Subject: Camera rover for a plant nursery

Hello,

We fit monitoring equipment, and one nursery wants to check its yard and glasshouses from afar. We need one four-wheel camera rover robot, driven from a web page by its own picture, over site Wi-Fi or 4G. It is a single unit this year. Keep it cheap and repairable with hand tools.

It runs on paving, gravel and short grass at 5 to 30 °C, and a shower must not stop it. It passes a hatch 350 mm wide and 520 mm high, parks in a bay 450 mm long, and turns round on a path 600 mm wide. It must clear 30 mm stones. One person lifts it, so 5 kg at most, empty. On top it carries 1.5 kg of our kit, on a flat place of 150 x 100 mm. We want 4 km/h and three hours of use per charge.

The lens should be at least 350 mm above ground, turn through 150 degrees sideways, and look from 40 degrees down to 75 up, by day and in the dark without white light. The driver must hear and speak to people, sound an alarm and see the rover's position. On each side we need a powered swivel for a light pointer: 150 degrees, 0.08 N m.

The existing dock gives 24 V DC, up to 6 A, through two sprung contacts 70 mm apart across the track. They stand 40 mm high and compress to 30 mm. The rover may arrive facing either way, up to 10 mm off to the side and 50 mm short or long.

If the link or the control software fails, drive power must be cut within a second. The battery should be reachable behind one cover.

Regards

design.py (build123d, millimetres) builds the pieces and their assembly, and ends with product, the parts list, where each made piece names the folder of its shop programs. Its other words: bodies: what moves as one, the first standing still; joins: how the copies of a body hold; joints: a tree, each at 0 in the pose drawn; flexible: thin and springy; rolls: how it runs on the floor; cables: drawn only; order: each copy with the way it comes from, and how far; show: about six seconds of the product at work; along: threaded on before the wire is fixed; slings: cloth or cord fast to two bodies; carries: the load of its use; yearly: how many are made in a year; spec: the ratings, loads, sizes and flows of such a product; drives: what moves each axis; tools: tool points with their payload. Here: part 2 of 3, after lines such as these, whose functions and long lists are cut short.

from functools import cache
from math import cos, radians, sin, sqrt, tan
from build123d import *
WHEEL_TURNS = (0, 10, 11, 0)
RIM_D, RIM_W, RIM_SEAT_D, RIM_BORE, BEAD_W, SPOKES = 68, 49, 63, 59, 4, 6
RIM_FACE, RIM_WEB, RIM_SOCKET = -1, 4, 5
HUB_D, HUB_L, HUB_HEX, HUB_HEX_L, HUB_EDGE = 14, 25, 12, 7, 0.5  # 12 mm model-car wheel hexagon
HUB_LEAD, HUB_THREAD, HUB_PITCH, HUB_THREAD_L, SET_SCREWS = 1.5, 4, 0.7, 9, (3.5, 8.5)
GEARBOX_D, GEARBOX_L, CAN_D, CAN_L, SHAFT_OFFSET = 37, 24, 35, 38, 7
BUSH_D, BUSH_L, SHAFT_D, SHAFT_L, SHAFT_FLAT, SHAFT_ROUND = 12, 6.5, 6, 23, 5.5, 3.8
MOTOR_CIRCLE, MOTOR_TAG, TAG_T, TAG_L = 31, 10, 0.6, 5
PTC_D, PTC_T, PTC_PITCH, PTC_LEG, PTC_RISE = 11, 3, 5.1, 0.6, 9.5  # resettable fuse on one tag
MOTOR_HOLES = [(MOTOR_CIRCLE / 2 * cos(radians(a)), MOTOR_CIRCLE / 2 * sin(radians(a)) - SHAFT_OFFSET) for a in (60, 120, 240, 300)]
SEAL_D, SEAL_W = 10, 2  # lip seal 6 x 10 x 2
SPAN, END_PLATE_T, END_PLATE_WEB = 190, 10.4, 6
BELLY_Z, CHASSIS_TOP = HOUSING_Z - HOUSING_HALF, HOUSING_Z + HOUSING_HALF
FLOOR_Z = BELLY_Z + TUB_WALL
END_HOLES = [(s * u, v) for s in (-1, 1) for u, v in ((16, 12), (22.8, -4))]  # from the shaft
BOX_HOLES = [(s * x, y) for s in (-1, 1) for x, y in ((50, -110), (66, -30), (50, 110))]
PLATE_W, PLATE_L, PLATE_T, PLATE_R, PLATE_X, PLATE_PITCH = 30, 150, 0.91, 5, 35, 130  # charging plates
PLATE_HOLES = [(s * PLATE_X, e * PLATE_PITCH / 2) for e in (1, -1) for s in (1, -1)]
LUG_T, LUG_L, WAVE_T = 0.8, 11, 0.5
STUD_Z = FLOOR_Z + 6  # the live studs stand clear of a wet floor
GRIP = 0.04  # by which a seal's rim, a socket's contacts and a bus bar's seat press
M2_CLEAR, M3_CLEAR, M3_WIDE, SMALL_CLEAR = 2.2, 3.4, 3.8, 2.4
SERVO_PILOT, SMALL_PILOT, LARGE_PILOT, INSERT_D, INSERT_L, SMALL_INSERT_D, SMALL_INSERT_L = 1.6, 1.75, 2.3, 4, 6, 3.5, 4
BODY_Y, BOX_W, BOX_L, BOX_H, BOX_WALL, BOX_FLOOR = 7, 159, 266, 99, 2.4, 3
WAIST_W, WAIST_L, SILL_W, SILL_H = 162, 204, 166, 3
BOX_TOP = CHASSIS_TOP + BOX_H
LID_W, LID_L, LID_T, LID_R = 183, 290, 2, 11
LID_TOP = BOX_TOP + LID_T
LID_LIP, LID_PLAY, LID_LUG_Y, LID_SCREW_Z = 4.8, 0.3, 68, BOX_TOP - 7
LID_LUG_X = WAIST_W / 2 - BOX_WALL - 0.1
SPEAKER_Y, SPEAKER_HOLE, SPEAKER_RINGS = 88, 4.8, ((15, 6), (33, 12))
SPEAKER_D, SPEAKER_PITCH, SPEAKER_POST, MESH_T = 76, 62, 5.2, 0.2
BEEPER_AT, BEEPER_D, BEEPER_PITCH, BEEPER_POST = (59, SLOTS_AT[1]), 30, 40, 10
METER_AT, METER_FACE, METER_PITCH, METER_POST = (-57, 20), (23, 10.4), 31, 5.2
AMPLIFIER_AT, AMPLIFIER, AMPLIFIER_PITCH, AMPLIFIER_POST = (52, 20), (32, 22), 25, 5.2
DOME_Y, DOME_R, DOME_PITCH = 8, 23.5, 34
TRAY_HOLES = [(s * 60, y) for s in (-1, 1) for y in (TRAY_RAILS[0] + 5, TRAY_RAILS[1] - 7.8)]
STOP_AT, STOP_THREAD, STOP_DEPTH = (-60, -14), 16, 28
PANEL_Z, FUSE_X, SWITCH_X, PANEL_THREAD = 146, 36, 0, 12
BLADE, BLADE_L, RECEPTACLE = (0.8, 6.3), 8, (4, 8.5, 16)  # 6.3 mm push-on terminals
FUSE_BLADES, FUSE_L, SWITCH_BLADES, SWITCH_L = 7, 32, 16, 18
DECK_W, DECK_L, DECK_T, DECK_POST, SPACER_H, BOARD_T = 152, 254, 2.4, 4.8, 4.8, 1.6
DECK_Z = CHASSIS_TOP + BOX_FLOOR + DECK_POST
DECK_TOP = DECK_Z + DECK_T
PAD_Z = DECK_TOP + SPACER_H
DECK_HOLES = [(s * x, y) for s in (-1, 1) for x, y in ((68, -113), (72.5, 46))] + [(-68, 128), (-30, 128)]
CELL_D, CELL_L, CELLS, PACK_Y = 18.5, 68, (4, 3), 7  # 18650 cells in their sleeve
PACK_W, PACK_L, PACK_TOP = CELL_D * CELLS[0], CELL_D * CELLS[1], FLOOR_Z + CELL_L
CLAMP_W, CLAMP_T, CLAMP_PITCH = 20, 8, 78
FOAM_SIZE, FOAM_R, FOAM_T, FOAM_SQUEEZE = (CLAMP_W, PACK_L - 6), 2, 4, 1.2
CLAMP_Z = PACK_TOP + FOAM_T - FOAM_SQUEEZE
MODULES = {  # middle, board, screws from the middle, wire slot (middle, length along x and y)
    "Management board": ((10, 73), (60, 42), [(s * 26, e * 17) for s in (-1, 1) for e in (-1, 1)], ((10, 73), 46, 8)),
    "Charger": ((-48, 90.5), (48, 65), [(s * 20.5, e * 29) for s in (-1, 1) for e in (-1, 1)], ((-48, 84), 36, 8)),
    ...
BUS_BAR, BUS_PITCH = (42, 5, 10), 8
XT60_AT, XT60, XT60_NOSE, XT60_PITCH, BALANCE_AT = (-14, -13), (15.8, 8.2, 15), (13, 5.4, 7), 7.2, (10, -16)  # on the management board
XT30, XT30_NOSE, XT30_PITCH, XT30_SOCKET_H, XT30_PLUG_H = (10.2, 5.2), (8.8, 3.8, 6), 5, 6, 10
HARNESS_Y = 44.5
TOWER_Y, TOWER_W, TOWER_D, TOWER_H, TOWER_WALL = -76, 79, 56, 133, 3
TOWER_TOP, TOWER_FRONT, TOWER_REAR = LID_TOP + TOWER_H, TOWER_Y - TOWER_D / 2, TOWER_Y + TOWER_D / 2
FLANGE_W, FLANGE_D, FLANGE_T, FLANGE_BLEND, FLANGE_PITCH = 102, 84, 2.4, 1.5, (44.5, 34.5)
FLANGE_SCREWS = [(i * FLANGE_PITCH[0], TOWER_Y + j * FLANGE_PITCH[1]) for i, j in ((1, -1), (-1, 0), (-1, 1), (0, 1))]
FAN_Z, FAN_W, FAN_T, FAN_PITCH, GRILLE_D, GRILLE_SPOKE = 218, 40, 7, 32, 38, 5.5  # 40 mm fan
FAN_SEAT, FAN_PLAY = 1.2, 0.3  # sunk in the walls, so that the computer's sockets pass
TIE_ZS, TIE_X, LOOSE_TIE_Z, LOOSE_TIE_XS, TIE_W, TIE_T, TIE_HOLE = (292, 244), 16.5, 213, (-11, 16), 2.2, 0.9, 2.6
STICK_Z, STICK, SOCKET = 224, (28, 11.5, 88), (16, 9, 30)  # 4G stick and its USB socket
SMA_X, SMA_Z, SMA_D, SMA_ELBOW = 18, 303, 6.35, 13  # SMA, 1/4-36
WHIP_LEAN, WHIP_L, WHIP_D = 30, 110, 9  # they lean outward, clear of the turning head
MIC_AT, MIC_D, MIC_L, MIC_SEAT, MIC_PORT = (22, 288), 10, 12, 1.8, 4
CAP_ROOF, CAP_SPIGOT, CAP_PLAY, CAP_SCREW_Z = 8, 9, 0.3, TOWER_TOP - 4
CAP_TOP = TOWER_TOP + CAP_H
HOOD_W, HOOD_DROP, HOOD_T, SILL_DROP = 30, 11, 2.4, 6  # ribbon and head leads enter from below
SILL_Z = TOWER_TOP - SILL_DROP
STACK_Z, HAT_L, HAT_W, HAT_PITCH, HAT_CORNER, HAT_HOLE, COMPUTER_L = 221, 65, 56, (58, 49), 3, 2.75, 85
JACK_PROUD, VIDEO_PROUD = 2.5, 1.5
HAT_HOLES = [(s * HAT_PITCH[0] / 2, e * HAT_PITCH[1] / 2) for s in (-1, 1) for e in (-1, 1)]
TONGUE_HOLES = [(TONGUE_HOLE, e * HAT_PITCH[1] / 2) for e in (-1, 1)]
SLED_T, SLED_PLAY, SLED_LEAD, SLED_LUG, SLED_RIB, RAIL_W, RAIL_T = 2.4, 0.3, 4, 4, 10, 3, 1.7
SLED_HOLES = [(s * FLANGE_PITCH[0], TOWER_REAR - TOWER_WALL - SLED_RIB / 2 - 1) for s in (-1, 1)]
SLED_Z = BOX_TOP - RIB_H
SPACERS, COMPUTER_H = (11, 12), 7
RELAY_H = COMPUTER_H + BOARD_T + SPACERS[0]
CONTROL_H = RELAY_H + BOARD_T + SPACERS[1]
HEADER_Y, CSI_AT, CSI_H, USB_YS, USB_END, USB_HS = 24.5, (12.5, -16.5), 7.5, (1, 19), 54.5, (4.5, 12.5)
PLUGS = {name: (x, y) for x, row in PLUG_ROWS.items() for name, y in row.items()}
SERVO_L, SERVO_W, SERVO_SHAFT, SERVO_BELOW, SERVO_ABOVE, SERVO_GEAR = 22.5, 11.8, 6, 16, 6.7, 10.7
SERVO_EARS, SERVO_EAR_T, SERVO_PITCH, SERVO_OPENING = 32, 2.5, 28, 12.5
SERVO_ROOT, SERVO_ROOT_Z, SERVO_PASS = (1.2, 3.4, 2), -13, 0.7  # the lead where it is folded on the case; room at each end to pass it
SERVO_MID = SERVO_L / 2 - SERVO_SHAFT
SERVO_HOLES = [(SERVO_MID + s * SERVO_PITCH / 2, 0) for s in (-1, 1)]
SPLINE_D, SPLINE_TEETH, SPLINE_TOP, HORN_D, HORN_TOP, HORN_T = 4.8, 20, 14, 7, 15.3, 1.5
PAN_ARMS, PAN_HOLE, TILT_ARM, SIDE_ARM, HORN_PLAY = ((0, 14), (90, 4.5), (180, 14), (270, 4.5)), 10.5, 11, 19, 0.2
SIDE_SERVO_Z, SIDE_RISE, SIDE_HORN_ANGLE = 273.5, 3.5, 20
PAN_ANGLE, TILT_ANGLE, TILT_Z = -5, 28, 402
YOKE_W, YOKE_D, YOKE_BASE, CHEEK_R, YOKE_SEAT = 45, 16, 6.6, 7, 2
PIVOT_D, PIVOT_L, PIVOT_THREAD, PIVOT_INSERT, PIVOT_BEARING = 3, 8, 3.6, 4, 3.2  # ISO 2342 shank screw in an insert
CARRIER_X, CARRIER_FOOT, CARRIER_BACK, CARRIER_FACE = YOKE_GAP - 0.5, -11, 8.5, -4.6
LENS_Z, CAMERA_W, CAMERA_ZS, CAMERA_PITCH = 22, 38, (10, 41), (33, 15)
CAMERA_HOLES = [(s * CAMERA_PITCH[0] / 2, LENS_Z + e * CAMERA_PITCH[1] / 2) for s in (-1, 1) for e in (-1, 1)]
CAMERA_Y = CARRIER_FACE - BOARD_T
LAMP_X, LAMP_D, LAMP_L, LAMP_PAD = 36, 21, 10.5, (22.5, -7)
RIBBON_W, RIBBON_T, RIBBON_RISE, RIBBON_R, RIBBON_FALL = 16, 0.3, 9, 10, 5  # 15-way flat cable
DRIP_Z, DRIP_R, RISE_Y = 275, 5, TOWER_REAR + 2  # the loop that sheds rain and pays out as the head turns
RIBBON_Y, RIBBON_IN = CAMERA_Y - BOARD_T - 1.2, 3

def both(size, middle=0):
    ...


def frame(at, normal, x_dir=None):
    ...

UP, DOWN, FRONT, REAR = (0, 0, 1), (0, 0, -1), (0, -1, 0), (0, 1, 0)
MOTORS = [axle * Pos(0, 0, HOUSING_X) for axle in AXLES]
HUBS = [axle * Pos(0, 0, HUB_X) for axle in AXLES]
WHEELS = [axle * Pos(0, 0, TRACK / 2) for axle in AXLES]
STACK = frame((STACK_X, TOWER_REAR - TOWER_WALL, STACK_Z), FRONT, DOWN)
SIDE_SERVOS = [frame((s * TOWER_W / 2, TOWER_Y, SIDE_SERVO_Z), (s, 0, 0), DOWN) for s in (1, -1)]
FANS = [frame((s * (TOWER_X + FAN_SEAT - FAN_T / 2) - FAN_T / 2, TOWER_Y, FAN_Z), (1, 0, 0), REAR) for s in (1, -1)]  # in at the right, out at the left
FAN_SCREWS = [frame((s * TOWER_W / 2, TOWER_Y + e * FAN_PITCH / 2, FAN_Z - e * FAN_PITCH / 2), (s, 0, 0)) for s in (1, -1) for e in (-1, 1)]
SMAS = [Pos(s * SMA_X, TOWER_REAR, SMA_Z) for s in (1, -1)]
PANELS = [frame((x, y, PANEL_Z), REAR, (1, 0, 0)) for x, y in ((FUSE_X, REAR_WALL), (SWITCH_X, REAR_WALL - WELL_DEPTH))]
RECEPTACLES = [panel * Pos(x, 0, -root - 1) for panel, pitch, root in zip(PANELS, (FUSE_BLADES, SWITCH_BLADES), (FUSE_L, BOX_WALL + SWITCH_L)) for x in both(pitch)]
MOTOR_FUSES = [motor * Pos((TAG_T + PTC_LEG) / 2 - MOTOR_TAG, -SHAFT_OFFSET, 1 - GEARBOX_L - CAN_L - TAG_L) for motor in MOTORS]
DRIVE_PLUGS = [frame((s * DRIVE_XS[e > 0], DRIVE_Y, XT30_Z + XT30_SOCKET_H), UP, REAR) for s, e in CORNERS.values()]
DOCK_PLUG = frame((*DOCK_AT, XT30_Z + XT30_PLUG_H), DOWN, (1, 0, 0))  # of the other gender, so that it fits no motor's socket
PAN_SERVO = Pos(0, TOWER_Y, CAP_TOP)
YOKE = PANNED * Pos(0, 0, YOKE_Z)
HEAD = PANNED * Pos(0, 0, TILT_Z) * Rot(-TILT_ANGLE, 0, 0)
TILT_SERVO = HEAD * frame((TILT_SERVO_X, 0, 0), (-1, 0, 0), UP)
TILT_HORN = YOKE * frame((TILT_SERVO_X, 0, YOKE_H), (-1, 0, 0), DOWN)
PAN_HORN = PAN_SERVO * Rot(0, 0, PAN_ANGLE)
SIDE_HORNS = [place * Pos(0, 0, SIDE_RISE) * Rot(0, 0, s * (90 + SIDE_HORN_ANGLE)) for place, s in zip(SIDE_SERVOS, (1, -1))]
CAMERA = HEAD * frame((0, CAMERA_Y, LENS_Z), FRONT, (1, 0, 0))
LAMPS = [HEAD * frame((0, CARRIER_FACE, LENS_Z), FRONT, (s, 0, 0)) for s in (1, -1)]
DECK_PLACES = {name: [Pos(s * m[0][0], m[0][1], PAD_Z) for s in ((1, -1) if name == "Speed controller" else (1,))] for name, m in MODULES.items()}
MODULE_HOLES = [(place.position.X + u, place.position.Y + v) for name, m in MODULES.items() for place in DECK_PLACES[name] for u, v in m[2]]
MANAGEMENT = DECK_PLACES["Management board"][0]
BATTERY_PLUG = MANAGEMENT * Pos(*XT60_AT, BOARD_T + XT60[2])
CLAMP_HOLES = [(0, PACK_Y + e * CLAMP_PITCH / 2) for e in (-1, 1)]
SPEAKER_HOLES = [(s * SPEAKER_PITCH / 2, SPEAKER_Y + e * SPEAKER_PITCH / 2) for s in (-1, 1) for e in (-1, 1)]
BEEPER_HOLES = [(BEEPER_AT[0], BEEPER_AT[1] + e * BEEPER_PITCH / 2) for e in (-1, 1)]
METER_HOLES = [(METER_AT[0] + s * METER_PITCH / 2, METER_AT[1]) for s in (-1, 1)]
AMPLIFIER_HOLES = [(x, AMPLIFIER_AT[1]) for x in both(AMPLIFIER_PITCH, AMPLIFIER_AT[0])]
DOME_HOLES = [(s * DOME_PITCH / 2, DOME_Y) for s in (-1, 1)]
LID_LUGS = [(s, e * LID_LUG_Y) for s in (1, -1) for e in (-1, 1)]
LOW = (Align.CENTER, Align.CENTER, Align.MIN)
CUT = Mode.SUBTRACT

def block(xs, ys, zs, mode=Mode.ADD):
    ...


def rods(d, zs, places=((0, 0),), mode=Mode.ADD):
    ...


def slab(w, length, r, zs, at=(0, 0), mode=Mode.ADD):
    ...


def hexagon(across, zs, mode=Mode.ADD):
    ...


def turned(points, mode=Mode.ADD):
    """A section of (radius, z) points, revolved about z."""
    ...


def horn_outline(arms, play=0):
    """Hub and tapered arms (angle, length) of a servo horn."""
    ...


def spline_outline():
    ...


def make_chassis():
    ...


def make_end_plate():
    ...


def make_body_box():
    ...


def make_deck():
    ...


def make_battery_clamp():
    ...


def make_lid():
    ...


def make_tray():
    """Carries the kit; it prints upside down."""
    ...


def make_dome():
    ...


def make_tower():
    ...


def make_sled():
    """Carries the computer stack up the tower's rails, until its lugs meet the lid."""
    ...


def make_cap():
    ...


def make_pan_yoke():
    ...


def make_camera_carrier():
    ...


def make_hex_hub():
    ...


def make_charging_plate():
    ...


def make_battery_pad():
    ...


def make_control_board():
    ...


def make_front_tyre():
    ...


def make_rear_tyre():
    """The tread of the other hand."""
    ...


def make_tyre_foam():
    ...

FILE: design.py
def make_rim():
    half, bore, seat, lip = RIM_W / 2, RIM_BORE / 2, RIM_SEAT_D / 2, RIM_D / 2
    with BuildPart() as rim:
        turned([(bore + 1, -half), (lip, -half), (lip, 1 - half), (seat, 1 - half), (seat, half - 1), (lip, half - 1), (lip, half + 0.5),
                (lip - 1, half + 1.5), (lip - 2.5, half + 1.5), (bore, half - 3), (bore, 1 - half)])
        # hub boss and paired spokes
        rods(20, (RIM_FACE - RIM_SOCKET, 17))
        for s in (-1, 1):
            with BuildSketch(Plane.XZ.offset(s * 3), mode=Mode.PRIVATE) as spoke:
                Polygon((8, 2), (bore + 0.5, 10), (bore + 0.5, half - 3), (8, 16.5), align=None)
            with PolarLocations(0, SPOKES):
                add(extrude(spoke.sketch, 1.1, both=True, mode=Mode.PRIVATE))
        hexagon(HUB_HEX + 0.1, (RIM_FACE - RIM_SOCKET, RIM_FACE), CUT)
        rods(HUB_THREAD + 0.3, both(RIM_W), mode=CUT)
        rods(12, (RIM_FACE + RIM_WEB, half), mode=CUT)
    return rim.part


def make_gearmotor():
    middle, back = [(0, -SHAFT_OFFSET)], -GEARBOX_L - CAN_L
    with BuildPart() as motor:
        rods(GEARBOX_D, (-GEARBOX_L, 0), middle)
        rods(CAN_D, (back, -GEARBOX_L), middle)
        chamfer(motor.edges().group_by(Axis.Z)[0], 1)
        rods(10, (back - 3, back), middle)
        for s in (-1, 1):
            block(both(TAG_T, s * MOTOR_TAG), both(4, -SHAFT_OFFSET), (back - TAG_L, back))
        rods(BUSH_D, (0, BUSH_L))
        rods(SHAFT_D + 0.02, (-10, BUSH_L), mode=CUT)
        rods(3, (-6, 0), MOTOR_HOLES, CUT)
    return motor.part


def make_motor_shaft():
    with BuildPart() as shaft:
        rods(SHAFT_D - 0.03, (-10, SHAFT_L))
        chamfer(shaft.edges().group_by(Axis.Z)[-1], 0.4)
        block(both(SHAFT_D), (SHAFT_FLAT - SHAFT_D / 2, SHAFT_D), (BUSH_L + SHAFT_ROUND, SHAFT_L), CUT)
    return shaft.part


def make_motor_fuse():
    with BuildPart() as fuse:
        rods(PTC_D, both(PTC_T), [(PTC_PITCH / 2, PTC_RISE)])
        for x in (0, PTC_PITCH):
            block(both(PTC_LEG, x), (-2, PTC_RISE), both(PTC_LEG))
    return fuse.part


def make_lip_seal():
    r, lip = SEAL_D / 2 + GRIP, SHAFT_D / 2 - 0.05
    with BuildPart() as seal:
        turned([(r - 0.8, 0), (r, 0), (r, SEAL_W), (lip + 0.3, SEAL_W), (lip, 0.6), (lip + 0.4, 0.4), (lip + 0.8, 1.3), (r - 0.8, 1.3)])
    return seal.part


# Servos and the head's bought parts

def make_servo_case(rise=0):
    top, gear = SERVO_ABOVE + rise, SERVO_GEAR + rise
    with BuildPart() as case:
        slab(SERVO_L, SERVO_W, 0.8, (-SERVO_BELOW, top), (SERVO_MID, 0))
        slab(SERVO_EARS, SERVO_W, 0.8, (0, SERVO_EAR_T), (SERVO_MID, 0))
        rods(SERVO_W - 0.4, (top, gear))
        rods(5.4, (top, gear), [(6, 0)])
        block((-SERVO_SHAFT - SERVO_ROOT[0], 0), both(SERVO_ROOT[1]), both(SERVO_ROOT[2], SERVO_ROOT_Z))
        rods(2.3, (0, SERVO_EAR_T), SERVO_HOLES, CUT)
        for s in (-1, 1):
            block((SERVO_MID + s * SERVO_PITCH / 2, SERVO_MID + s * SERVO_EARS), both(1.1), (0, SERVO_EAR_T), CUT)
        rods(SPLINE_D + 0.3, (gear - 6, gear), mode=CUT)
    return case.part


def make_servo_output():
    with BuildPart() as output:
        rods(SPLINE_D + 0.24, (SERVO_GEAR - 6, SERVO_GEAR))
        with BuildSketch(Plane.XY.offset(SERVO_GEAR)):
            add(spline_outline())
        extrude(amount=SPLINE_TOP - SERVO_GEAR)
        rods(2, (SPLINE_TOP - 6, SPLINE_TOP), mode=CUT)
    return output.part


def make_horn(arms, holes, d=1.5):
    with BuildPart() as horn:
        with BuildSketch(Plane.XY.offset(HORN_TOP - HORN_T)):
            add(horn_outline(arms))
        extrude(amount=HORN_T)
        rods(HORN_D, (SERVO_GEAR + 0.5, HORN_TOP))
        with BuildSketch(Plane.XY.offset(SERVO_GEAR)):
            add(spline_outline())
        extrude(amount=SPLINE_TOP - SERVO_GEAR, mode=CUT)
        rods(M2_CLEAR, (SPLINE_TOP, HORN_TOP), mode=CUT)
        rods(d, (HORN_TOP - HORN_T, HORN_TOP), [(x, 0) for x in holes], CUT)
    return horn.part


def make_camera():
    """On its own axis: z toward the scene, y up."""
    low, high = (z - LENS_Z for z in CAMERA_ZS)
    with BuildPart() as camera:
        slab(CAMERA_W + 1, high - low, 2, (0, BOARD_T), (0, (low + high) / 2))
        turned([(0, BOARD_T), (13.8, BOARD_T), (13.8, 5.5), (12.8, 6.5), (8, 6.5), (8, 8), (0, 8)])  # day-and-night filter holder
        rods(12, (BOARD_T, 8), mode=CUT)
        block((-CAMERA_W, -16.5), (LAMP_D / 2, high), (0, BOARD_T), CUT)
        rods(7, (BOARD_T, 10.5), [(14, high - 3.5)])  # the light sensor's shade
        rods(5.6, (4, 10.5), [(14, high - 3.5)], CUT)
        rods(2.3, (0, BOARD_T), [(x, z - LENS_Z) for x, z in CAMERA_HOLES], CUT)
    return camera.part


def make_camera_sockets():
    """The ribbon's socket, and beside it the plug of the filter's lead."""
    high = CAMERA_ZS[1] - LENS_Z
    with BuildPart() as sockets:
        block((-12, 10), (high - 5, high), (BOARD_T, 4.4))
        block(both(RIBBON_W), (high - RIBBON_IN, high), both(RIBBON_T - GRIP, CAMERA_Y - RIBBON_Y), CUT)
        block((-16.3, -11.5), (high - 7.5, high - 0.5), (BOARD_T, 7))
    return sockets.part


def make_fisheye_lens():  # M12 x 0.5 mount
    with BuildPart() as lens:
        with BuildSketch(Plane.XZ):
            with BuildLine():
                Polyline((0, 17.5), (0, 3), (6, 3), (6, 8), (9.5, 8), (11.5, 9.5), (11.5, 11.2), (11, 11.2), (11, 11.8), (11.5, 11.8), (11.5, 13.8), (10.6, 14.7), (9.5, 14.7), (9.5, 14.2), (7, 15.6), (6.4, 15.2))
                RadiusArc((6.4, 15.2), (0, 17.5), -10.1)
            make_face()
        revolve(axis=Axis.Z)
    return lens.part


def make_lamp():
    root, front = CAMERA_PITCH[0] / 2 - 3, BOARD_T + LAMP_L
    with BuildPart() as lamp:
        block((root, LAMP_X), both(LAMP_D), (0, BOARD_T))
        rods(LAMP_D, (0, BOARD_T), [(LAMP_X, 0)])
        rods(LAMP_D - 1.4, (BOARD_T, front), [(LAMP_X, 0)])
        rods(LAMP_D, (front - 2, front), [(LAMP_X, 0)])
        rods(LAMP_D - 2.6, (front - 7, front), [(LAMP_X, 0)], CUT)
        block(both(3, LAMP_PAD[0]), (5, 8.5), (BOARD_T, BOARD_T + 1.6))  # trimmer
        rods(2.3, (0, BOARD_T), [(CAMERA_PITCH[0] / 2, e * CAMERA_PITCH[1] / 2) for e in (-1, 1)], CUT)
    return lamp.part


def make_lamp_lens():
    r = LAMP_D / 2 - 1.3
    with BuildPart() as lens:
        with BuildSketch(Plane.XZ):
            with BuildLine():
                Polyline((0, -1), (0, -7), (r, -7), (r, -0.4), (r - 1, -0.4), (6.2, -1.6), (5.6, -0.8), (4.8, -0.8), (4, -3))
                RadiusArc((4, -3), (0, -1), -5)
            make_face()
        revolve(axis=Axis.Z)
    return lens.part


def make_ribbon():
    start = HEAD * Pos(0, RIBBON_Y, CAMERA_ZS[1] - RIBBON_IN)
    rise, turn = RIBBON_RISE + RIBBON_IN, 180 - TILT_ANGLE + RIBBON_FALL
    crest = start * Pos(0, RIBBON_R, rise) * Rot(-turn, 0, 0) * Pos(0, -RIBBON_R, 0)
    socket = STACK * Pos(*CSI_AT, COMPUTER_H + BOARD_T + CSI_H)
    x, y, z = socket.position
    fall, inside = RISE_Y + 2 * DRIP_R, RISE_Y - 2 * DRIP_R
    level = lambda *at: frame(at, DOWN, (1, 0, 0))
    behind = [crest, level(0, -42, CAP_TOP - 8), level(0, fall, TOWER_TOP - HOOD_DROP)]
    within = [level(0, inside, SILL_Z), level(x / 2, y, STACK_Z + HAT_L / 2 + 4), level(x, y, z + RIBBON_IN + 3), level(x, y, z)]
    with BuildPart() as ribbon:
        with BuildSketch(Plane(start)):
            Rectangle(RIBBON_W, RIBBON_T)
        extrude(amount=rise)
        with BuildSketch(Plane(start * Pos(0, 0, rise))):
            Rectangle(RIBBON_W, RIBBON_T)
        revolve(axis=Axis((start * Pos(0, RIBBON_R, rise)).position, -Plane(start).x_dir), revolution_arc=turn)
        # down behind the cap, round the drip loop, up under the hood, over the sill and down to the computer
        with BuildSketch(Plane.YZ):
            for middle, side in (((RISE_Y + DRIP_R, DRIP_Z), Align.MAX), ((RISE_Y - DRIP_R, SILL_Z), Align.MIN)):
                with BuildSketch(mode=Mode.PRIVATE) as bend:
                    Circle(DRIP_R + RIBBON_T / 2)
                    Circle(DRIP_R - RIBBON_T / 2, mode=CUT)
                    Rectangle(4 * DRIP_R, 2 * DRIP_R, align=(Align.CENTER, side), mode=Mode.INTERSECT)
                with Locations(middle):
                    add(bend.sketch)
            for leg, top in ((fall, TOWER_TOP - HOOD_DROP), (RISE_Y, SILL_Z)):
                with Locations((leg, DRIP_Z)):
                    Rectangle(RIBBON_T, top - DRIP_Z, align=(Align.CENTER, Align.MIN))
        extrude(amount=RIBBON_W / 2, both=True)
        for stations in (behind, within):
            for station in stations:
                with BuildSketch(Plane(station)):
                    Rectangle(RIBBON_W, RIBBON_T)
            loft(ruled=True)
    return ribbon.part


# Bought parts of the tower

def make_fan():
    """It blows toward +z, out past its struts."""
    with BuildPart() as fan:
        slab(FAN_W, FAN_W, 3.5, (0, FAN_T))
        rods(GRILLE_D, (0, FAN_T), mode=CUT)
        rods(18, (0.8, FAN_T))
        with PolarLocations(13.5, 4, start_angle=45):
            block(both(12), both(2), (FAN_T - 1, FAN_T))
        with Locations((0, 0, FAN_T / 2 - 0.4)):
            with PolarLocations(13, 7):
                Box(10, 8, 0.7, rotation=(28, 0, 0))
        # its 4.3 holes take the knurl of an M3 insert, and are drawn to the insert's plain size
        rods(INSERT_D, (0, FAN_T), [(s * FAN_PITCH / 2, e * FAN_PITCH / 2) for s in (-1, 1) for e in (-1, 1)], CUT)
    return fan.part


def make_computer():
    top, end = BOARD_T, COMPUTER_L - HAT_L / 2
    with BuildPart() as computer:
        slab(COMPUTER_L, HAT_W, HAT_CORNER, (0, top), ((COMPUTER_L - HAT_L) / 2, 0))
        block(both(51), both(5, HEADER_Y), (top, top + 2.5))
        block((-12, 2), (-3, 11), (top, top + 2))  # processor, and its heat sink with the fins along the draught
        for k in range(5):
            block(both(1, 3.25 * k - 11.5), (-3, 11), (top, top + 6.5))
        block((19, 28), (0, 9), (top, top + 1))
        for y in USB_YS:  # USB-A sockets
            block((end - 15, USB_END), both(14.5, y), (top, top + 15.5))
            for h in USB_HS:
                block((USB_END - 9, USB_END), both(12, y), both(4.5 - GRIP, top + h), CUT)
        block((end - 19, USB_END), both(16, -17.75), (top, top + 13.5))  # network, video, sound and power sockets
        block(both(15, -0.5), (-HAT_W / 2 - VIDEO_PROUD, -17.5), (top, top + 6))
        block(both(7, 21), (-HAT_W / 2 - JACK_PROUD, -15.5), (top, top + 6))
        block(both(8, -22), (-HAT_W / 2 - VIDEO_PROUD, -23), (top, top + 3))
        block((CSI_AT[0] - RIBBON_IN, CSI_AT[0] + 2), both(21, CSI_AT[1]), (top, top + CSI_H + 1))
        block((CSI_AT[0] - RIBBON_IN, CSI_AT[0]), both(RIBBON_W, CSI_AT[1]), both(RIBBON_T - GRIP, top + CSI_H), CUT)
        rods(HAT_HOLE, (0, top), HAT_HOLES, CUT)
        with Locations((0, HEADER_Y, top)):
            with GridLocations(2.54, 2.54, 20, 2):
                Box(0.64, 0.64, 8.5, align=LOW)
    return computer.part


def make_relay_board():
    top = BOARD_T
    with BuildPart() as board:
        slab(HAT_L, HAT_W, HAT_CORNER, (0, top))
        block(both(51), both(5, HEADER_Y), (-8.3, top + 3.4))  # stacking header, without the pins that enter the control board
        block(both(49.5), both(3.6, HEADER_Y), (-8.3, -2), CUT)
        with GridLocations(0, 9, 1, 4):
            block((-8, 14), both(7, -3), (top, top + 8))
        block((HAT_L / 2 - 7.5, HAT_L / 2), both(40), (top, top + 8))  # screw terminals
        rods(2.4, (top + 6, top + 8), [(HAT_L / 2 - 4, 5 * k - 17.5) for k in range(8)], CUT)
        rods(HAT_HOLE, (0, top), HAT_HOLES, CUT)
    return board.part


def make_spacer(length):  # M2.5
    with BuildPart() as spacer:
        hexagon(4.5, (0, length))
        rods(2.5, (-6, 0))
        rods(2.5, (length - 6, length), mode=CUT)
    return spacer.part


def make_stick():
    w, t, h = STICK
    with BuildPart() as stick:
        slab(w, t, 2, (0, h))
        block(both(12), both(4.5, -1), (-10, 0))  # USB-A
    return stick.part


def make_usb_socket():
    w, t, h = SOCKET
    with BuildPart() as socket:
        slab(w, t, 1.5, (-h, 0))
        block(both(12), both(4.5 - GRIP, (STICK[1] - t) / 2 - 1), (-10, 0), CUT)
    return socket.part


def make_usb_plug():  # USB-A
    with BuildPart() as plug:
        block(both(4.5), both(12), (-9, 2))
        slab(7.5, 15.5, 2, (2, 20))
        rods(5.5, (20, 26))
    return plug.part


def make_microphone():
    with BuildPart() as microphone:
        rods(MIC_D, (-MIC_L, 0))
        with PolarLocations(1.2, 4):
            rods(1, (-1, 0), mode=CUT)
    return microphone.part


def make_cable_tie(loop, head, tail=None):
    """The band lies round the outline loop; head and tail stand at its front."""
    with BuildPart() as tie:
        with BuildSketch():
            Polygon(*loop, align=None)
            offset(amount=TIE_T)
            if tail:
                with BuildLine():
                    Line(head, tail)
                trace(line_width=TIE_T)
            Polygon(*loop, align=None, mode=CUT)
        extrude(amount=TIE_W / 2, both=True)
        block(both(5, head[0]), both(4, head[1]), both(4.6))
    return tie.part


def make_tight_tie():
    x, back = TIE_X - TIE_T / 2, TOWER_WALL + STICK[1]
    return make_cable_tie([(-x, 0), (x, 0), (x, TOWER_WALL + 1), (STICK[0] / 2, back), (-STICK[0] / 2, back), (-x, TOWER_WALL + 1)], (3.5 - x, -2))


def make_long_tie():
    left, right, back = LOOSE_TIE_XS[0] + TIE_T / 2, LOOSE_TIE_XS[1] - TIE_T / 2, TOWER_WALL + SOCKET[1]
    loop = [(left, -0.5), (9, -9.5), (right, -0.5), (right, TOWER_WALL + 1), (SOCKET[0] / 2, back), (-SOCKET[0] / 2, back), (left, TOWER_WALL + 1)]
    return make_cable_tie(loop, (9, -11), (-9.5, -39.5))


def make_sma_socket():
    with BuildPart() as socket:
        rods(SMA_D, (-TOWER_WALL, 8))
        hexagon(8, (-TOWER_WALL - 2, -TOWER_WALL))
        rods(3.6, (-TOWER_WALL - 7, -TOWER_WALL))
    return socket.part


def sma_elbow():
    """The antenna's coupling nut and elbow; z runs away from the wall."""
    with BuildPart() as elbow:
        hexagon(8, (3.5, SMA_ELBOW - 3))
        block(both(6.5), both(6.5), (SMA_ELBOW - 3, SMA_ELBOW + 3.5))
        rods(SMA_D, (3.5, 8), mode=CUT)
    return elbow.part


def make_antenna():
    """An LTE whip, leaning toward +x."""
    r = WHIP_D / 2
    with BuildPart() as whip:
        turned([(0, 0), (3.2, 0), (3.2, 12), (r, 16), (r, WHIP_L - 3), (r - 2, WHIP_L), (0, WHIP_L)])
    with BuildPart() as antenna:
        with Locations(frame((0, 0, 0), REAR, (1, 0, 0))):
            add(sma_elbow())
        with Locations(Pos(0, SMA_ELBOW, 0) * Rot(0, WHIP_LEAN, 0)):
            add(whip.part)
    return antenna.part


# Bought parts of the body

def make_battery():
    with BuildPart() as pack:
        with BuildSketch():
            with GridLocations(CELL_D, CELL_D, *CELLS):
                Circle(CELL_D / 2)
            Rectangle(PACK_W - CELL_D / 2, PACK_L - CELL_D / 2)
        extrude(amount=CELL_L)
    return pack.part


def make_module(name, blocks=(), cans=(), fins=()):
    """A bought board with its blocks (x, y, w, l, h), cans (x, y, d, h) and heat sinks (x, y, w, l, h)."""
    size, holes = MODULES[name][1:3] if name in MODULES else (AMPLIFIER, [(x, 0) for x in both(AMPLIFIER_PITCH)])
    with BuildPart() as module:
        slab(*size, 1.5, (0, BOARD_T))
        for x, y, w, length, h in (*blocks, *fins):
            block(both(w, x), both(length, y), (BOARD_T, BOARD_T + h))
        for x, y, d, h in cans:
            rods(d, (BOARD_T, BOARD_T + h), [(x, y)])
        for x, y, w, length, h in fins:
            with Locations((x, y)):
                with GridLocations(4, 0, int(w / 4) - 1, 1):
                    block(both(2.4), both(length), (BOARD_T + h / 3, BOARD_T + h), CUT)
        rods(SMALL_CLEAR, (0, BOARD_T), holes, CUT)
    return module.part


def make_management_board():
    top = BOARD_T + XT60[2]
    with BuildPart() as board:
        add(make_module("Management board", [(x, y, 6.5, 9, 2.3) for x in (-16, -8, 0, 8, 16) for y in (2, 13)] + [(*BALANCE_AT, 16, 5, 6), (*XT60_AT, *XT60)]))
        block(both(XT60_NOSE[0] - GRIP, XT60_AT[0]), both(XT60_NOSE[1] - GRIP, XT60_AT[1]), (top - XT60_NOSE[2], top), CUT)
    return board.part


def make_battery_plug():  # XT60; its keying bevels are left off
    with BuildPart() as plug:
        block(both(XT60_NOSE[0]), both(XT60_NOSE[1]), (-XT60_NOSE[2], 0))
        slab(*XT60[:2], 1, (0, XT60[1]))
    return plug.part


def make_xt30_socket():  # its keying bevels are left off
    with BuildPart() as socket:
        slab(*XT30, 0.5, (-XT30_SOCKET_H, 0))
        block(*map(both, XT30_NOSE[:2]), (0, XT30_NOSE[2]))
    return socket.part


def make_xt30_plug():  # its keying bevels are left off
    with BuildPart() as plug:
        slab(*XT30, 0.5, (0, XT30_PLUG_H))
        block(*[both(size - GRIP) for size in XT30_NOSE[:2]], (0, XT30_NOSE[2]), CUT)
    return plug.part


def make_receptacle():
    with BuildPart() as receptacle:
        slab(*RECEPTACLE[:2], 1, (-RECEPTACLE[2], 0))
        block(both(BLADE[0] - GRIP), both(BLADE[1]), (1 - BLADE_L, 0), CUT)
    return receptacle.part


def make_terminal_block():
    """The insulating body round the two bus bars."""
    w, length, h = BUS_BAR
    with BuildPart() as body:
        add(make_module("Terminal block", [(0, 0, w + 3, BUS_PITCH + length + 4, h)]))
        for s in (-1, 1):
            block(both(w - GRIP), both(length - GRIP, s * BUS_PITCH / 2), (0, 2 * h), CUT)
    return body.part


def make_bus_bar():
    w, length, h = BUS_BAR
    with BuildPart() as bar:
        block(both(w), both(length), (0, h - 2))
        with GridLocations(w / 6, 0, 6, 1):
            rods(length - 0.6, (h - 2, h))
            block(both(0.8), both(length), (h - 1, h), CUT)
    return bar.part


def make_speaker():
    r, rim = SPEAKER_D / 2, BOARD_T + SPEAKER_POST - MESH_T
    with BuildPart() as speaker:
        slab(SPEAKER_D + 2, SPEAKER_D + 2, 7, (0, BOARD_T))
        turned([(0, -22), (16, -22), (16, -13), (20, -13), (r - 3, 0), (r, 0), (r, rim), (0, rim)])
        turned([(0, -6), (7, -9), (r - 6, 2), (r - 2, 2), (r - 2, 8), (0, 8)], CUT)
        rods(SMALL_CLEAR, (0, BOARD_T), [(x, y - SPEAKER_Y) for x, y in SPEAKER_HOLES], CUT)
    return speaker.part


def make_speaker_mesh():
    with BuildPart() as mesh:
        rods(SPEAKER_D, (-MESH_T, 0))
    return mesh.part


def make_beeper():
    with BuildPart() as beeper:
        with BuildSketch():
            SlotOverall(BEEPER_PITCH + 6, 7, rotation=90)
        extrude(amount=BOARD_T)
        rods(BEEPER_D, (0, BEEPER_POST))
        rods(3, (BEEPER_POST - 4, BEEPER_POST), mode=CUT)
        rods(SMALL_CLEAR, (0, BOARD_T), [(0, e * BEEPER_PITCH / 2) for e in (-1, 1)], CUT)
    return beeper.part


def make_voltmeter():
    with BuildPart() as meter:
        slab(METER_PITCH + 6, METER_FACE[1] + 1.5, 1.5, (0, BOARD_T))
        block(both(METER_FACE[0]), both(METER_FACE[1]), (BOARD_T, BOARD_T + METER_POST + LID_T))
        rods(SMALL_CLEAR, (0, BOARD_T), [(s * METER_PITCH / 2, 0) for s in (-1, 1)], CUT)
    return meter.part


def make_receiver():
    with BuildPart() as receiver:
        slab(22, 20, 1, (0, 3.5))
        slab(18, 18, 2, (3.5, 6.5))
    return receiver.part


def make_fuse_holder():
    with BuildPart() as holder:
        turned([(0, -FUSE_L), (5, -FUSE_L), (5, -12), (PANEL_THREAD / 2, -12), (PANEL_THREAD / 2, 0), (8, 0), (8, 3), (6.5, 3), (6.5, 9), (0, 9)])
        for x in both(FUSE_BLADES):
            block(both(BLADE[0], x), both(BLADE[1]), (-FUSE_L - BLADE_L, -FUSE_L))
    return holder.part

def make_main_switch():
    with BuildPart() as switch:
        block(both(28), both(15), (-BOX_WALL - SWITCH_L, -BOX_WALL))
        turned([(0, -BOX_WALL), (PANEL_THREAD / 2, -BOX_WALL), (PANEL_THREAD / 2, 8), (1.8, 8), (2.8, 21), (1.5, 23), (0, 23)])
        for x in both(SWITCH_BLADES):
            block(both(BLADE[0], x), both(BLADE[1]), (-BOX_WALL - SWITCH_L - BLADE_L, -BOX_WALL - SWITCH_L))
    return switch.part


def make_stop_button():
    """Drawn released; its body passes through its own nut."""
    r = STOP_THREAD / 2
    with BuildPart() as button:
        turned([(0, -STOP_DEPTH), (r - 1, -STOP_DEPTH), (r - 1, -12), (r, -12), (r, 0), (r + 2, 0), (r + 2, 3), (r - 1, 4), (r - 1, 9),
                (14, 12), (14, 17), (11, 20), (0, 20)])
    return button.part


def make_ring_terminal():
    with BuildPart() as lug:
        rods(7, (0, LUG_T))
        block((0, LUG_L), both(3.6), (0, LUG_T))
        block((LUG_L - 5, LUG_L), both(3.6), (0, 3.6))
        rods(3.2, (0, LUG_T), mode=CUT)
    return lug.part


# Standard parts

def make_pan_screw(d, length, head_d, head_h, point=0):
    """Cross-recessed pan head; point is the length of a tapping screw's tip."""
    tip = [(0.1 * d, -length), (d / 2, point - length)] if point else [(d / 2, -length)]
    with BuildPart() as screw:
        turned([(0, -length), *tip, (d / 2, 0), (head_d / 2, 0), (head_d / 2, head_h / 2), (0.3 * head_d, head_h), (0, head_h)])
        with PolarLocations(0, 2, angular_range=180):
            block(both(head_d / 2), both(d / 5), (0.4 * head_h, head_h), CUT)
    return screw.part


def make_socket_screw(d, length, head_d, head_h, key, crown):
    with BuildPart() as screw:
        turned([(0, -length), (d / 2, -length), (d / 2, 0), (head_d / 2, 0), (head_d / 2, head_h - crown), (head_d / 2 - crown, head_h), (0, head_h)])
        hexagon(key, (0.4 * head_h, head_h), CUT)
    return screw.part


def make_set_screw():
    with BuildPart() as screw:
        turned([(0, -4), (1.55, -4), (2, -3.5), (2, 0), (0, 0)])
        hexagon(2, (-1.5, 0), CUT)
    return screw.part


def make_nut(d, across, h):
    with BuildPart() as nut:
        hexagon(across, (0, h))
        rods(d, (0, h), mode=CUT)
    return nut.part


def make_ring(bore, d, zs):
    with BuildPart() as ring:
        rods(d, zs)
        rods(bore, zs, mode=CUT)
    return ring.part


def make_pivot_screw():
    with BuildPart() as screw:
        rods(PIVOT_D, (0, PIVOT_L))
        chamfer(screw.edges().filter_by(GeomType.CIRCLE), 0.3)
        block(both(0.5), both(PIVOT_D), (PIVOT_L - 1, PIVOT_L), CUT)
    return screw.part


def upright(holes, z, way=UP):
    return [frame((x, y, z), way) for x, y in holes]


if __name__ == "__main__":
    small_screw, small_long_screw = (make_pan_screw(2.2, length, 4.2, 1.8, 1.8) for length in (6.5, 9.5))
    large_screw, large_long_screw = (make_pan_screw(2.9, length, 5.5, 2.4, 2.3) for length in (9.5, 19))
    m3_screw, clamp_screw, stack_screw = make_pan_screw(3, 8, 5.6, 2.4), make_pan_screw(3, 30, 5.6, 2.4), make_pan_screw(2.5, 6, 5, 2.1)
    servo_screw = make_pan_screw(2, 8, 3.8, 1.65, 1.6)
    horn_screw, head_horn_screw = (make_pan_screw(2, length, 4, 1.6) for length in (6, 8))
    motor_screw, plate_screw, wheel_screw = make_socket_screw(3, 10, 5.5, 3, 2.5, 0.3), make_socket_screw(3, 16, 5.7, 1.65, 2, 1.4), make_socket_screw(4, 12, 7, 4, 3, 0.4)
    set_screw, insert, washer = make_set_screw(), make_ring(3, INSERT_D, (-INSERT_L, 0)), make_ring(4.3, 9, (0, 0.8))
    small_insert, wave_washer = make_ring(2.5, SMALL_INSERT_D, (-SMALL_INSERT_L, 0)), make_ring(3.2, 7, (0, WAVE_T))
    lock_nut, sma_nut, panel_nut = make_nut(3, 5.5, 4), make_nut(SMA_D, 8, 2), make_nut(PANEL_THREAD, 15, 3)
    end_plate, gearmotor, motor_shaft, lip_seal, hex_hub = make_end_plate(), make_gearmotor(), make_motor_shaft(), make_lip_seal(), make_hex_hub()
    front_tyre, rear_tyre, tyre_foam, rim = make_front_tyre(), make_rear_tyre(), make_tyre_foam(), make_rim()
    charging_plate, ring_terminal, motor_fuse = make_charging_plate(), make_ring_terminal(), make_motor_fuse()
    xt30_socket, xt30_plug, receptacle = make_xt30_socket(), make_xt30_plug(), make_receptacle()
    servo_case, servo_output, side_horn = make_servo_case(), make_servo_output(), make_horn([(0, SIDE_ARM)], range(7, SIDE_ARM + 1, 3))
    side_case = make_servo_case(SIDE_RISE)
    fan, tight_tie, sma_socket, usb_plug, lamp, lamp_lens = make_fan(), make_tight_tie(), make_sma_socket(), make_usb_plug(), make_lamp(), make_lamp_lens()
    relay_spacer, control_spacer = (make_spacer(length) for length in SPACERS)
    fuse_board = make_module("Logic fuse", [(0, 0, 16, 7, 7.5), (0, 0, 11, 3.8, 16)])
    charger = make_module("Charger", [(0, e * 27, 11, 8, 10) for e in (-1, 1)], [(0, 0, 20, 12), *[(s * 5, e * 17, 8, 14) for s in (-1, 1) for e in (-1, 1)]], [(s * 18, 0, 12, 44, 21) for s in (-1, 1)])
    bridge = make_module("Bridge", [(0, 0, 3, 3, 1), *[(s * 7, e * 5, 5, 6, 1) for s in (-1, 1) for e in (-1, 1)]], [(15, -5, 6.3, 8)])
    changeover = make_module("Changeover module", [(s * 5, y, w, length, h) for s in (-1, 1) for y, w, length, h in ((4, 6.5, 9, 2.3), (-6, 3, 3, 1))])
    converter = make_module("Converter", [(-7, -5, 10, 9, 4.5), *[(s * 22.5, -s * 3, 7.5, 10, 10) for s in (-1, 1)]], [(6, 0, 13, 8), (-14, 6, 8, 11)])
    bus_bar, antenna = make_bus_bar(), make_antenna()
    amplifier = make_module("Amplifier", [(0, -4, 10, 6, 1.8)], [(0, 5, 6.3, 7)])
    speed_controller = make_module("Speed controller", [(0, 0, 32, 40, 10)], fins=[(0, 0, 24, 28, 18)])
    tyres = [wheel * Rot(0, 0, turn) for wheel, turn in zip(WHEELS, WHEEL_TURNS)]
    front_wall = TOWER_FRONT + TOWER_WALL

    assembly = Compound(children=[
        Location() * make_chassis(),  # Chassis-1
        *[Pos(s * PLATE_X, 0, BELLY_Z - PLATE_T) * charging_plate for s in (1, -1)],  # Charging plate
        *[place * plate_screw for place in upright(PLATE_HOLES, BELLY_Z - PLATE_T, DOWN)],  # Plate screw
        *[Pos(x, y, STUD_Z) * Rot(0, 0, 180 * (x > 0)) * ring_terminal for x, y in PLATE_HOLES if y < 0],  # Ring terminal
        *[Pos(x, y, STUD_Z + LUG_T * (y < 0)) * wave_washer for x, y in PLATE_HOLES],  # Plate washer
        *[Pos(x, y, STUD_Z + LUG_T * (y < 0) + WAVE_T) * lock_nut for x, y in PLATE_HOLES],  # Plate nut
        *[place * insert for place in upright(BOX_HOLES, CHASSIS_TOP) + upright(CLAMP_HOLES, DECK_Z)],  # Chassis insert
        *[motor * gearmotor for motor in MOTORS],  # Gearmotor
        *[motor * motor_shaft for motor in MOTORS],  # Motor shaft
        *[place * motor_fuse for place in MOTOR_FUSES],  # Motor fuse
        *[motor * end_plate for motor in MOTORS],  # End plate
        *[motor * Pos(u, v, END_PLATE_WEB) * motor_screw for motor in MOTORS for u, v in MOTOR_HOLES],  # Motor screw
        *[motor * Pos(0, 0, END_PLATE_T - SEAL_W) * lip_seal for motor in MOTORS],  # Lip seal
        *[motor * Pos(u, v, END_PLATE_T) * large_long_screw for motor in MOTORS for u, v in END_HOLES],  # End plate screw
        *[hub * hex_hub for hub in HUBS],  # Hex hub
        *[hub * frame((0, SHAFT_FLAT - SHAFT_D / 2 + 4, z), REAR) * set_screw for hub in HUBS for z in SET_SCREWS],  # Set screw
        *[wheel * rim for wheel in WHEELS],  # Rim
        *[wheel * tyre_foam for wheel in WHEELS],  # Tyre foam
        *[place * front_tyre for place in tyres[:2]],  # Front tyre
        *[place * rear_tyre for place in tyres[2:]],  # Rear tyre
        *[wheel * Pos(0, 0, RIM_FACE + RIM_WEB) * washer for wheel in WHEELS],  # Wheel washer
        *[wheel * Pos(0, 0, RIM_FACE + RIM_WEB + 0.8) * wheel_screw for wheel in WHEELS],  # Wheel screw
        Location() * make_body_box(),  # Body box-1
        *[place * m3_screw for place in upright(BOX_HOLES, CHASSIS_TOP + BOX_FLOOR)],  # Box screw
        Location() * make_deck(),  # Deck-1
        *[place * large_screw for place in upright(DECK_HOLES, DECK_TOP)],  # Deck screw
        MANAGEMENT * make_management_board(),  # Management board-1
        DECK_PLACES["Charger"][0] * charger,  # Charger-1
        DECK_PLACES["Changeover module"][0] * changeover,  # Changeover module-1
        DECK_PLACES["Bridge"][0] * bridge,  # Bridge-1
        DECK_PLACES["Converter"][0] * converter,  # Converter-1
        DECK_PLACES["Servo converter"][0] * converter,  # Servo converter-1
        DECK_PLACES["Terminal block"][0] * make_terminal_block(),  # Terminal block-1
        *[DECK_PLACES["Terminal block"][0] * Pos(0, s * BUS_PITCH / 2, 0) * bus_bar for s in (-1, 1)],  # Bus bar
        DECK_PLACES["Logic fuse"][0] * fuse_board,  # Logic fuse-1
        DECK_PLACES["Charge fuse"][0] * fuse_board,  # Charge fuse-1
        DECK_PLACES["Dock fuse"][0] * fuse_board,  # Dock fuse-1
        *[place * speed_controller for place in DECK_PLACES["Speed controller"]],  # Speed controller
        *[place * small_screw for place in upright(MODULE_HOLES, PAD_Z + BOARD_T)],  # Module screw
        *[place * xt30_socket for place in DRIVE_PLUGS],  # Motor socket
        *[place * xt30_plug for place in DRIVE_PLUGS],  # Motor plug
        DOCK_PLUG * xt30_plug,  # Dock plug-1
        DOCK_PLUG * xt30_socket,  # Dock socket-1
        Pos(0, PACK_Y, FLOOR_Z) * make_battery(),  # Battery-1
        BATTERY_PLUG * make_battery_plug(),  # Battery plug-1
        Pos(0, PACK_Y, PACK_TOP - FOAM_SQUEEZE) * make_battery_pad(),  # Battery pad-1
        Pos(0, PACK_Y, CLAMP_Z) * make_battery_clamp(),  # Battery clamp-1
        *[place * clamp_screw for place in upright(CLAMP_HOLES, CLAMP_Z + CLAMP_T)],  # Clamp screw
        PANELS[0] * make_fuse_holder(),  # Fuse holder-1
        PANELS[1] * make_main_switch(),  # Main switch-1
        PANELS[0] * Pos(0, 0, -BOX_WALL - 3) * panel_nut,  # Panel nut-1
        PANELS[1] * panel_nut,  # Panel nut-2
        *[place * receptacle for place in RECEPTACLES],  # Push-on terminal
        Location() * make_lid(),  # Lid-1
        *[frame((s * LID_LUG_X, y, LID_SCREW_Z), (s, 0, 0)) * insert for s, y in LID_LUGS],  # Lid insert
        *[place * insert for place in upright(SLED_HOLES, SLED_Z, DOWN)],  # Lid insert
        *[frame((s * WAIST_W / 2, y, LID_SCREW_Z), (s, 0, 0)) * m3_screw for s, y in LID_LUGS],  # Lid screw
        Pos(0, SPEAKER_Y, BOX_TOP) * make_speaker_mesh(),  # Speaker mesh-1
        Pos(0, SPEAKER_Y, BOX_TOP - SPEAKER_POST - BOARD_T) * make_speaker(),  # Speaker-1
        Pos(*BEEPER_AT, BOX_TOP - BEEPER_POST - BOARD_T) * make_beeper(),  # Beeper-1
        Pos(*METER_AT, BOX_TOP - METER_POST - BOARD_T) * make_voltmeter(),  # Voltmeter-1
        frame((*AMPLIFIER_AT, BOX_TOP - AMPLIFIER_POST), DOWN, (1, 0, 0)) * amplifier,  # Amplifier-1
        *[place * small_screw for place in upright(SPEAKER_HOLES, BOX_TOP - SPEAKER_POST - BOARD_T, DOWN)],  # Fitting screw
        *[place * small_screw for place in upright(BEEPER_HOLES, BOX_TOP - BEEPER_POST - BOARD_T, DOWN)],  # Fitting screw
        *[place * small_screw for place in upright(METER_HOLES, BOX_TOP - METER_POST - BOARD_T, DOWN)],  # Fitting screw
        *[place * small_screw for place in upright(AMPLIFIER_HOLES, BOX_TOP - AMPLIFIER_POST - BOARD_T, DOWN)],  # Fitting screw
        Pos(0, DOME_Y, LID_TOP) * make_receiver(),  # Positioning receiver-1
        Pos(0, DOME_Y, LID_TOP) * make_dome(),  # Dome-1
        *[place * small_long_screw for place in upright(DOME_HOLES, BOX_TOP, DOWN)],  # Dome screw
        Location() * make_tray(),  # Tray-1
        *[place * small_long_screw for place in upright(TRAY_HOLES, BOX_TOP, DOWN)],  # Tray screw
        Pos(*STOP_AT, LID_TOP) * make_stop_button(),  # Stop button-1
        Pos(*STOP_AT, BOX_TOP - 3) * make_nut(STOP_THREAD, 19, 3),  # Stop nut-1
        Location() * make_tower(),  # Tower-1
        *[place * large_screw for place in upright(FLANGE_SCREWS, LID_TOP + FLANGE_T)],  # Tower screw
        *[place * fan for place in FANS],  # Fan
        *[place * Pos(0, 0, FAN_SEAT - TOWER_WALL) * insert for place in FAN_SCREWS],  # Fan insert
        *[place * m3_screw for place in FAN_SCREWS],  # Fan screw
        Pos(0, front_wall + STICK[1] / 2, STICK_Z) * make_stick(),  # 4G stick-1
        Pos(0, front_wall + SOCKET[1] / 2, STICK_Z) * make_usb_socket(),  # USB socket-1
        *[Pos(0, TOWER_FRONT, z) * tight_tie for z in TIE_ZS],  # Cable tie
        Pos(0, TOWER_FRONT, LOOSE_TIE_Z) * make_long_tie(),  # Long cable tie-1
        *[place * frame((0, 0, 0), REAR, (1, 0, 0)) * sma_socket for place in SMAS],  # Antenna socket
        *[place * frame((0, 0, 0), REAR, (1, 0, 0)) * sma_nut for place in SMAS],  # Socket nut
        *[place * Rot(0, turn, 0) * antenna for place, turn in zip(SMAS, (0, -2 * WHIP_LEAN))],  # 4G antenna
        frame((MIC_AT[0], TOWER_REAR - TOWER_WALL + MIC_SEAT, MIC_AT[1]), REAR) * make_microphone(),  # Microphone-1
        STACK * make_sled(),  # Sled-1
        *[STACK * place * small_insert for place in upright(HAT_HOLES, COMPUTER_H) + upright(TONGUE_HOLES, CONTROL_H)],  # Sled insert
        *[place * m3_screw for place in upright(SLED_HOLES, SLED_Z - SLED_LUG, DOWN)],  # Sled screw
        STACK * Pos(0, 0, COMPUTER_H) * make_computer(),  # Computer-1
        STACK * Pos(0, 0, RELAY_H) * make_relay_board(),  # Relay board-1
        STACK * Pos(0, 0, CONTROL_H) * make_control_board(),  # Control board-1
        *[STACK * Pos(u, v, COMPUTER_H + BOARD_T) * relay_spacer for u, v in HAT_HOLES],  # Relay spacer
        *[STACK * Pos(u, v, RELAY_H + BOARD_T) * control_spacer for u, v in HAT_HOLES],  # Control spacer
        *[STACK * Pos(u, v, CONTROL_H + BOARD_T) * stack_screw for u, v in HAT_HOLES + TONGUE_HOLES],  # Stack screw
        *[STACK * frame((USB_END, USB_YS[0], COMPUTER_H + BOARD_T + h), (1, 0, 0), UP) * usb_plug for h in USB_HS],  # USB plug
        *[place * side_case for place in SIDE_SERVOS],  # Side servo
        *[place * servo_output for place in SIDE_HORNS],  # Side servo output
        *[place * side_horn for place in SIDE_HORNS],  # Side horn
        *[place * Pos(0, 0, HORN_TOP) * horn_screw for place in SIDE_HORNS],  # Side horn screw
        *[place * Pos(u, v, SERVO_EAR_T) * servo_screw for place in SIDE_SERVOS for u, v in SERVO_HOLES],  # Side servo screw
        Pos(0, TOWER_Y, TOWER_TOP) * make_cap(),  # Cap-1
        *[frame((s * TOWER_W / 2, TOWER_Y, CAP_SCREW_Z), (s, 0, 0)) * small_long_screw for s in (1, -1)],  # Cap screw
        *[place * servo_case for place in (PAN_SERVO, TILT_SERVO)],  # Head servo
        *[place * servo_output for place in (PAN_HORN, TILT_HORN)],  # Head servo output
        *[PAN_SERVO * Pos(u, v, SERVO_EAR_T) * servo_screw for u, v in SERVO_HOLES],  # Head servo screw
        TILT_SERVO * Pos(*SERVO_HOLES[1], SERVO_EAR_T) * servo_screw,  # Head servo screw-3
        PAN_HORN * make_horn(PAN_ARMS, (-PAN_HOLE, PAN_HOLE), SMALL_CLEAR),  # Pan horn-1
        TILT_HORN * make_horn([(0, TILT_ARM)], (TILT_ARM - 2,)),  # Tilt horn-1
        *[place * Pos(0, 0, HORN_TOP + YOKE_SEAT) * head_horn_screw for place in (PAN_HORN, TILT_HORN)],  # Head horn screw
        *[YOKE * frame((s * PAN_HOLE, 0, 0), DOWN) * small_screw for s in (-1, 1)],  # Horn arm screw
        YOKE * make_pan_yoke(),  # Pan yoke-1
        HEAD * make_camera_carrier(),  # Camera carrier-1
        HEAD * frame((CARRIER_X, 0, 0), (1, 0, 0)) * make_ring(PIVOT_D, INSERT_D, (-PIVOT_INSERT, 0)),  # Pivot insert-1
        HEAD * frame((CARRIER_X - PIVOT_THREAD, 0, 0), (1, 0, 0)) * make_pivot_screw(),  # Pivot screw-1
        CAMERA * make_camera(),  # Camera-1
        CAMERA * make_camera_sockets(),  # Camera sockets-1
        CAMERA * make_fisheye_lens(),  # Fisheye lens-1
        *[place * lamp for place in LAMPS],  # Lamp
        *[place * Pos(LAMP_X, 0, BOARD_T + LAMP_L) * lamp_lens for place in LAMPS],  # Lamp lens
        *[CAMERA * Pos(x, z - LENS_Z, BOARD_T) * small_long_screw for x, z in CAMERA_HOLES],  # Camera screw
        Location() * make_ribbon(),  # Camera ribbon-1
    ])


def copies(name, *numbers):
    return [f"{name}-{n}" for n in numbers]


def series(name, count, group=0):
    """The copies of one of several like groups."""
    return copies(name, *range(group * count + 1, (group + 1) * count + 1))


def spot(place, *point):
    return tuple((place * Pos(*point)).position)


def aim(place, *direction):
    return tuple(Vector(spot(place, *direction)) - place.position)


def put(names, way, travel):
    return {"put": [names] if isinstance(names, str) else names, "from": list(way), "travel": travel}


def servo_in(names, place):
    return {"put": names, "path": [list(aim(place, *move)) for move in ((0, 0, 3), (SERVO_PASS - 0.1, 0, 0), (0, 0, 25))]}


def printed(folder, colour):
    return {"folder": folder, "material": "PETG", "finish": f"{colour} plastic"}


def bought(name, finish, material, grams, threads=()):
    return {"bought": name, "finish": finish, "material": material, "grams": grams, **({"threads": list(threads)} if threads else {})}


def thread(male, d, pitch, zs, at=(0, 0)):
    return {"male": male, "d": d, "pitch": pitch, "from": [*at, zs[0]], "to": [*at, zs[1]]}


def wire(d, colours, *corners, body="frame", loop=(), pins=()):
    """A core of each colour, side by side: a free loop of (body, place, point, direction) on the moving head,
    then straight runs, each corner bent to four diameters or what the runs leave. Before the last corner the cores fan out to their pins."""
    points, colours = [Vector(corner) for corner in corners], colours.split()
    ways = [(b - a).normalized() for a, b in zip(points, points[1:])]
    through = [(on, Vector(spot(place, *at)), Vector(aim(place, *way)).normalized()) for on, place, at, way in loop] + [(body, points[0], ways[0])]
    for k in range(1, len(ways)):
        room = min((points[k] - points[k - 1]).length * (0.48 if k > 1 else 0.9), (points[k + 1] - points[k]).length * (0.48 if k < len(ways) - 1 else 0.9))
        back = min((3.5 + len(colours) / 2) * d * tan(radians(ways[k - 1].get_angle(ways[k]) / 2)) + 1, room)
        through += [(body, points[k] - ways[k - 1] * back, ways[k - 1]), (body, points[k] + ways[k] * back, ways[k])]
    through.append((body, points[-1], ways[-1]))
    start = through[0][2]
    across = [(Vector(1, 0, 0) if abs(start.Z) > 0.9 else start.cross(Vector(UP)).normalized()) * d]
    for (_, _, a), (_, _, b) in zip(through, through[1:]):
        across.append(across[-1] - (a + b) * across[-1].dot(b) / (1 + a.dot(b)))
    cores = [[side * (k - (len(colours) - 1) / 2) for side in across] for k in range(len(colours))]
    for core, pin in zip(cores, pins):
        core[-3:] = [pin] * 3
    return [{"d": d, "finish": f"{colour} plastic", "through": [[on, list(at + aside), list(way)] for (on, at, way), aside in zip(through, core)]}
            for colour, core in zip(colours, cores)]


def pin_row(pitch, count, way=(1, 0, 0)):
    """The pins of a socket on the control board, from its middle; a JST socket's pin 1 comes first."""
    return [Vector(way) * pitch * (k - (count - 1) / 2) for k in range(count)]


def under(d, colour, depth, first, *rest):
    """From a pad of one module down through the deck, along under it, and up to a pad of another."""
    return wire(d, colour, (*first, PAD_Z), *[(*at, depth) for at in (first, *rest)], (*rest[-1], PAD_Z))


def pad(name, offset=0, row=0):
    """A pad of a module on the deck, so far from the middle of its wire slot."""
    x, y = MODULES[name][3][0]
    return x + offset, y + row


def plugged(name, y, offset=0):
    """The turn at y in front of a socket of the control board, and the socket's pin."""
    x, face, z = spot(STACK, PLUGS[name][0], PLUGS[name][1] + offset, CONTROL_H + BOARD_T)
    return (x, y, z), (x, face, z)


def from_tower(x, name, y, offset=0):
    """Down the tower's front wall, clear of stack and fans, to a socket under the lid."""
    return (x, LANE_Y, FAN_Z + FAN_W), (x, LANE_Y, BOX_TOP - 8), *plugged(name, y, offset)


def from_deck(depth, x, first, via, name, y, offset=0):
    """From a pad under the deck, up behind the battery, and forward under the stack to a socket: long enough to lift the lid by 110."""
    turn, pin = plugged(name, y, offset)
    return (*first, PAD_Z), *[(*at, depth) for at in (first, *via, (x, HARNESS_Y))], (x, HARNESS_Y, HARNESS_Z), (pin[0], TOWER_Y, HARNESS_Z), (pin[0], y, HARNESS_Z), turn, pin


def from_lid(z, x, name, y, *via):
    """From a fitting under the lid, round one side of the stack, to a socket."""
    return *[(*at, z) for at in (*via, (x, TOWER_REAR), (x, y))], *plugged(name, y)


def from_head(x, lane):
    """Behind the cap, round a drip loop, up under the hood, over the sill, and across to a lane at the tower's front."""
    fall, low, high = RISE_Y + 2 * DRIP_R + 1, DRIP_Z - DRIP_R, SILL_Z + DRIP_R
    return ((x, -42, CAP_TOP - 8), (x, fall, TOWER_TOP - HOOD_DROP), (x, fall, low), (x, RISE_Y, low), (x, RISE_Y, high), (x, RISE_Y - 16, high),
            (lane, TOWER_Y - 14, high), (lane, TOWER_Y - 14, SMA_Z - 10))


def up_from_tub(plug, x, y, rise, depth):
    """From a pin of a plug on the deck, over and down through the notch beside the battery."""
    return plug, (*plug[:2], plug[2] + rise), (x, y, plug[2] + rise), (x, y, depth)


BLACK, WHITE, GREY, HEAD_GREY = "#161616", "#ebe9e4", "#737a7c", "#9b98a0"
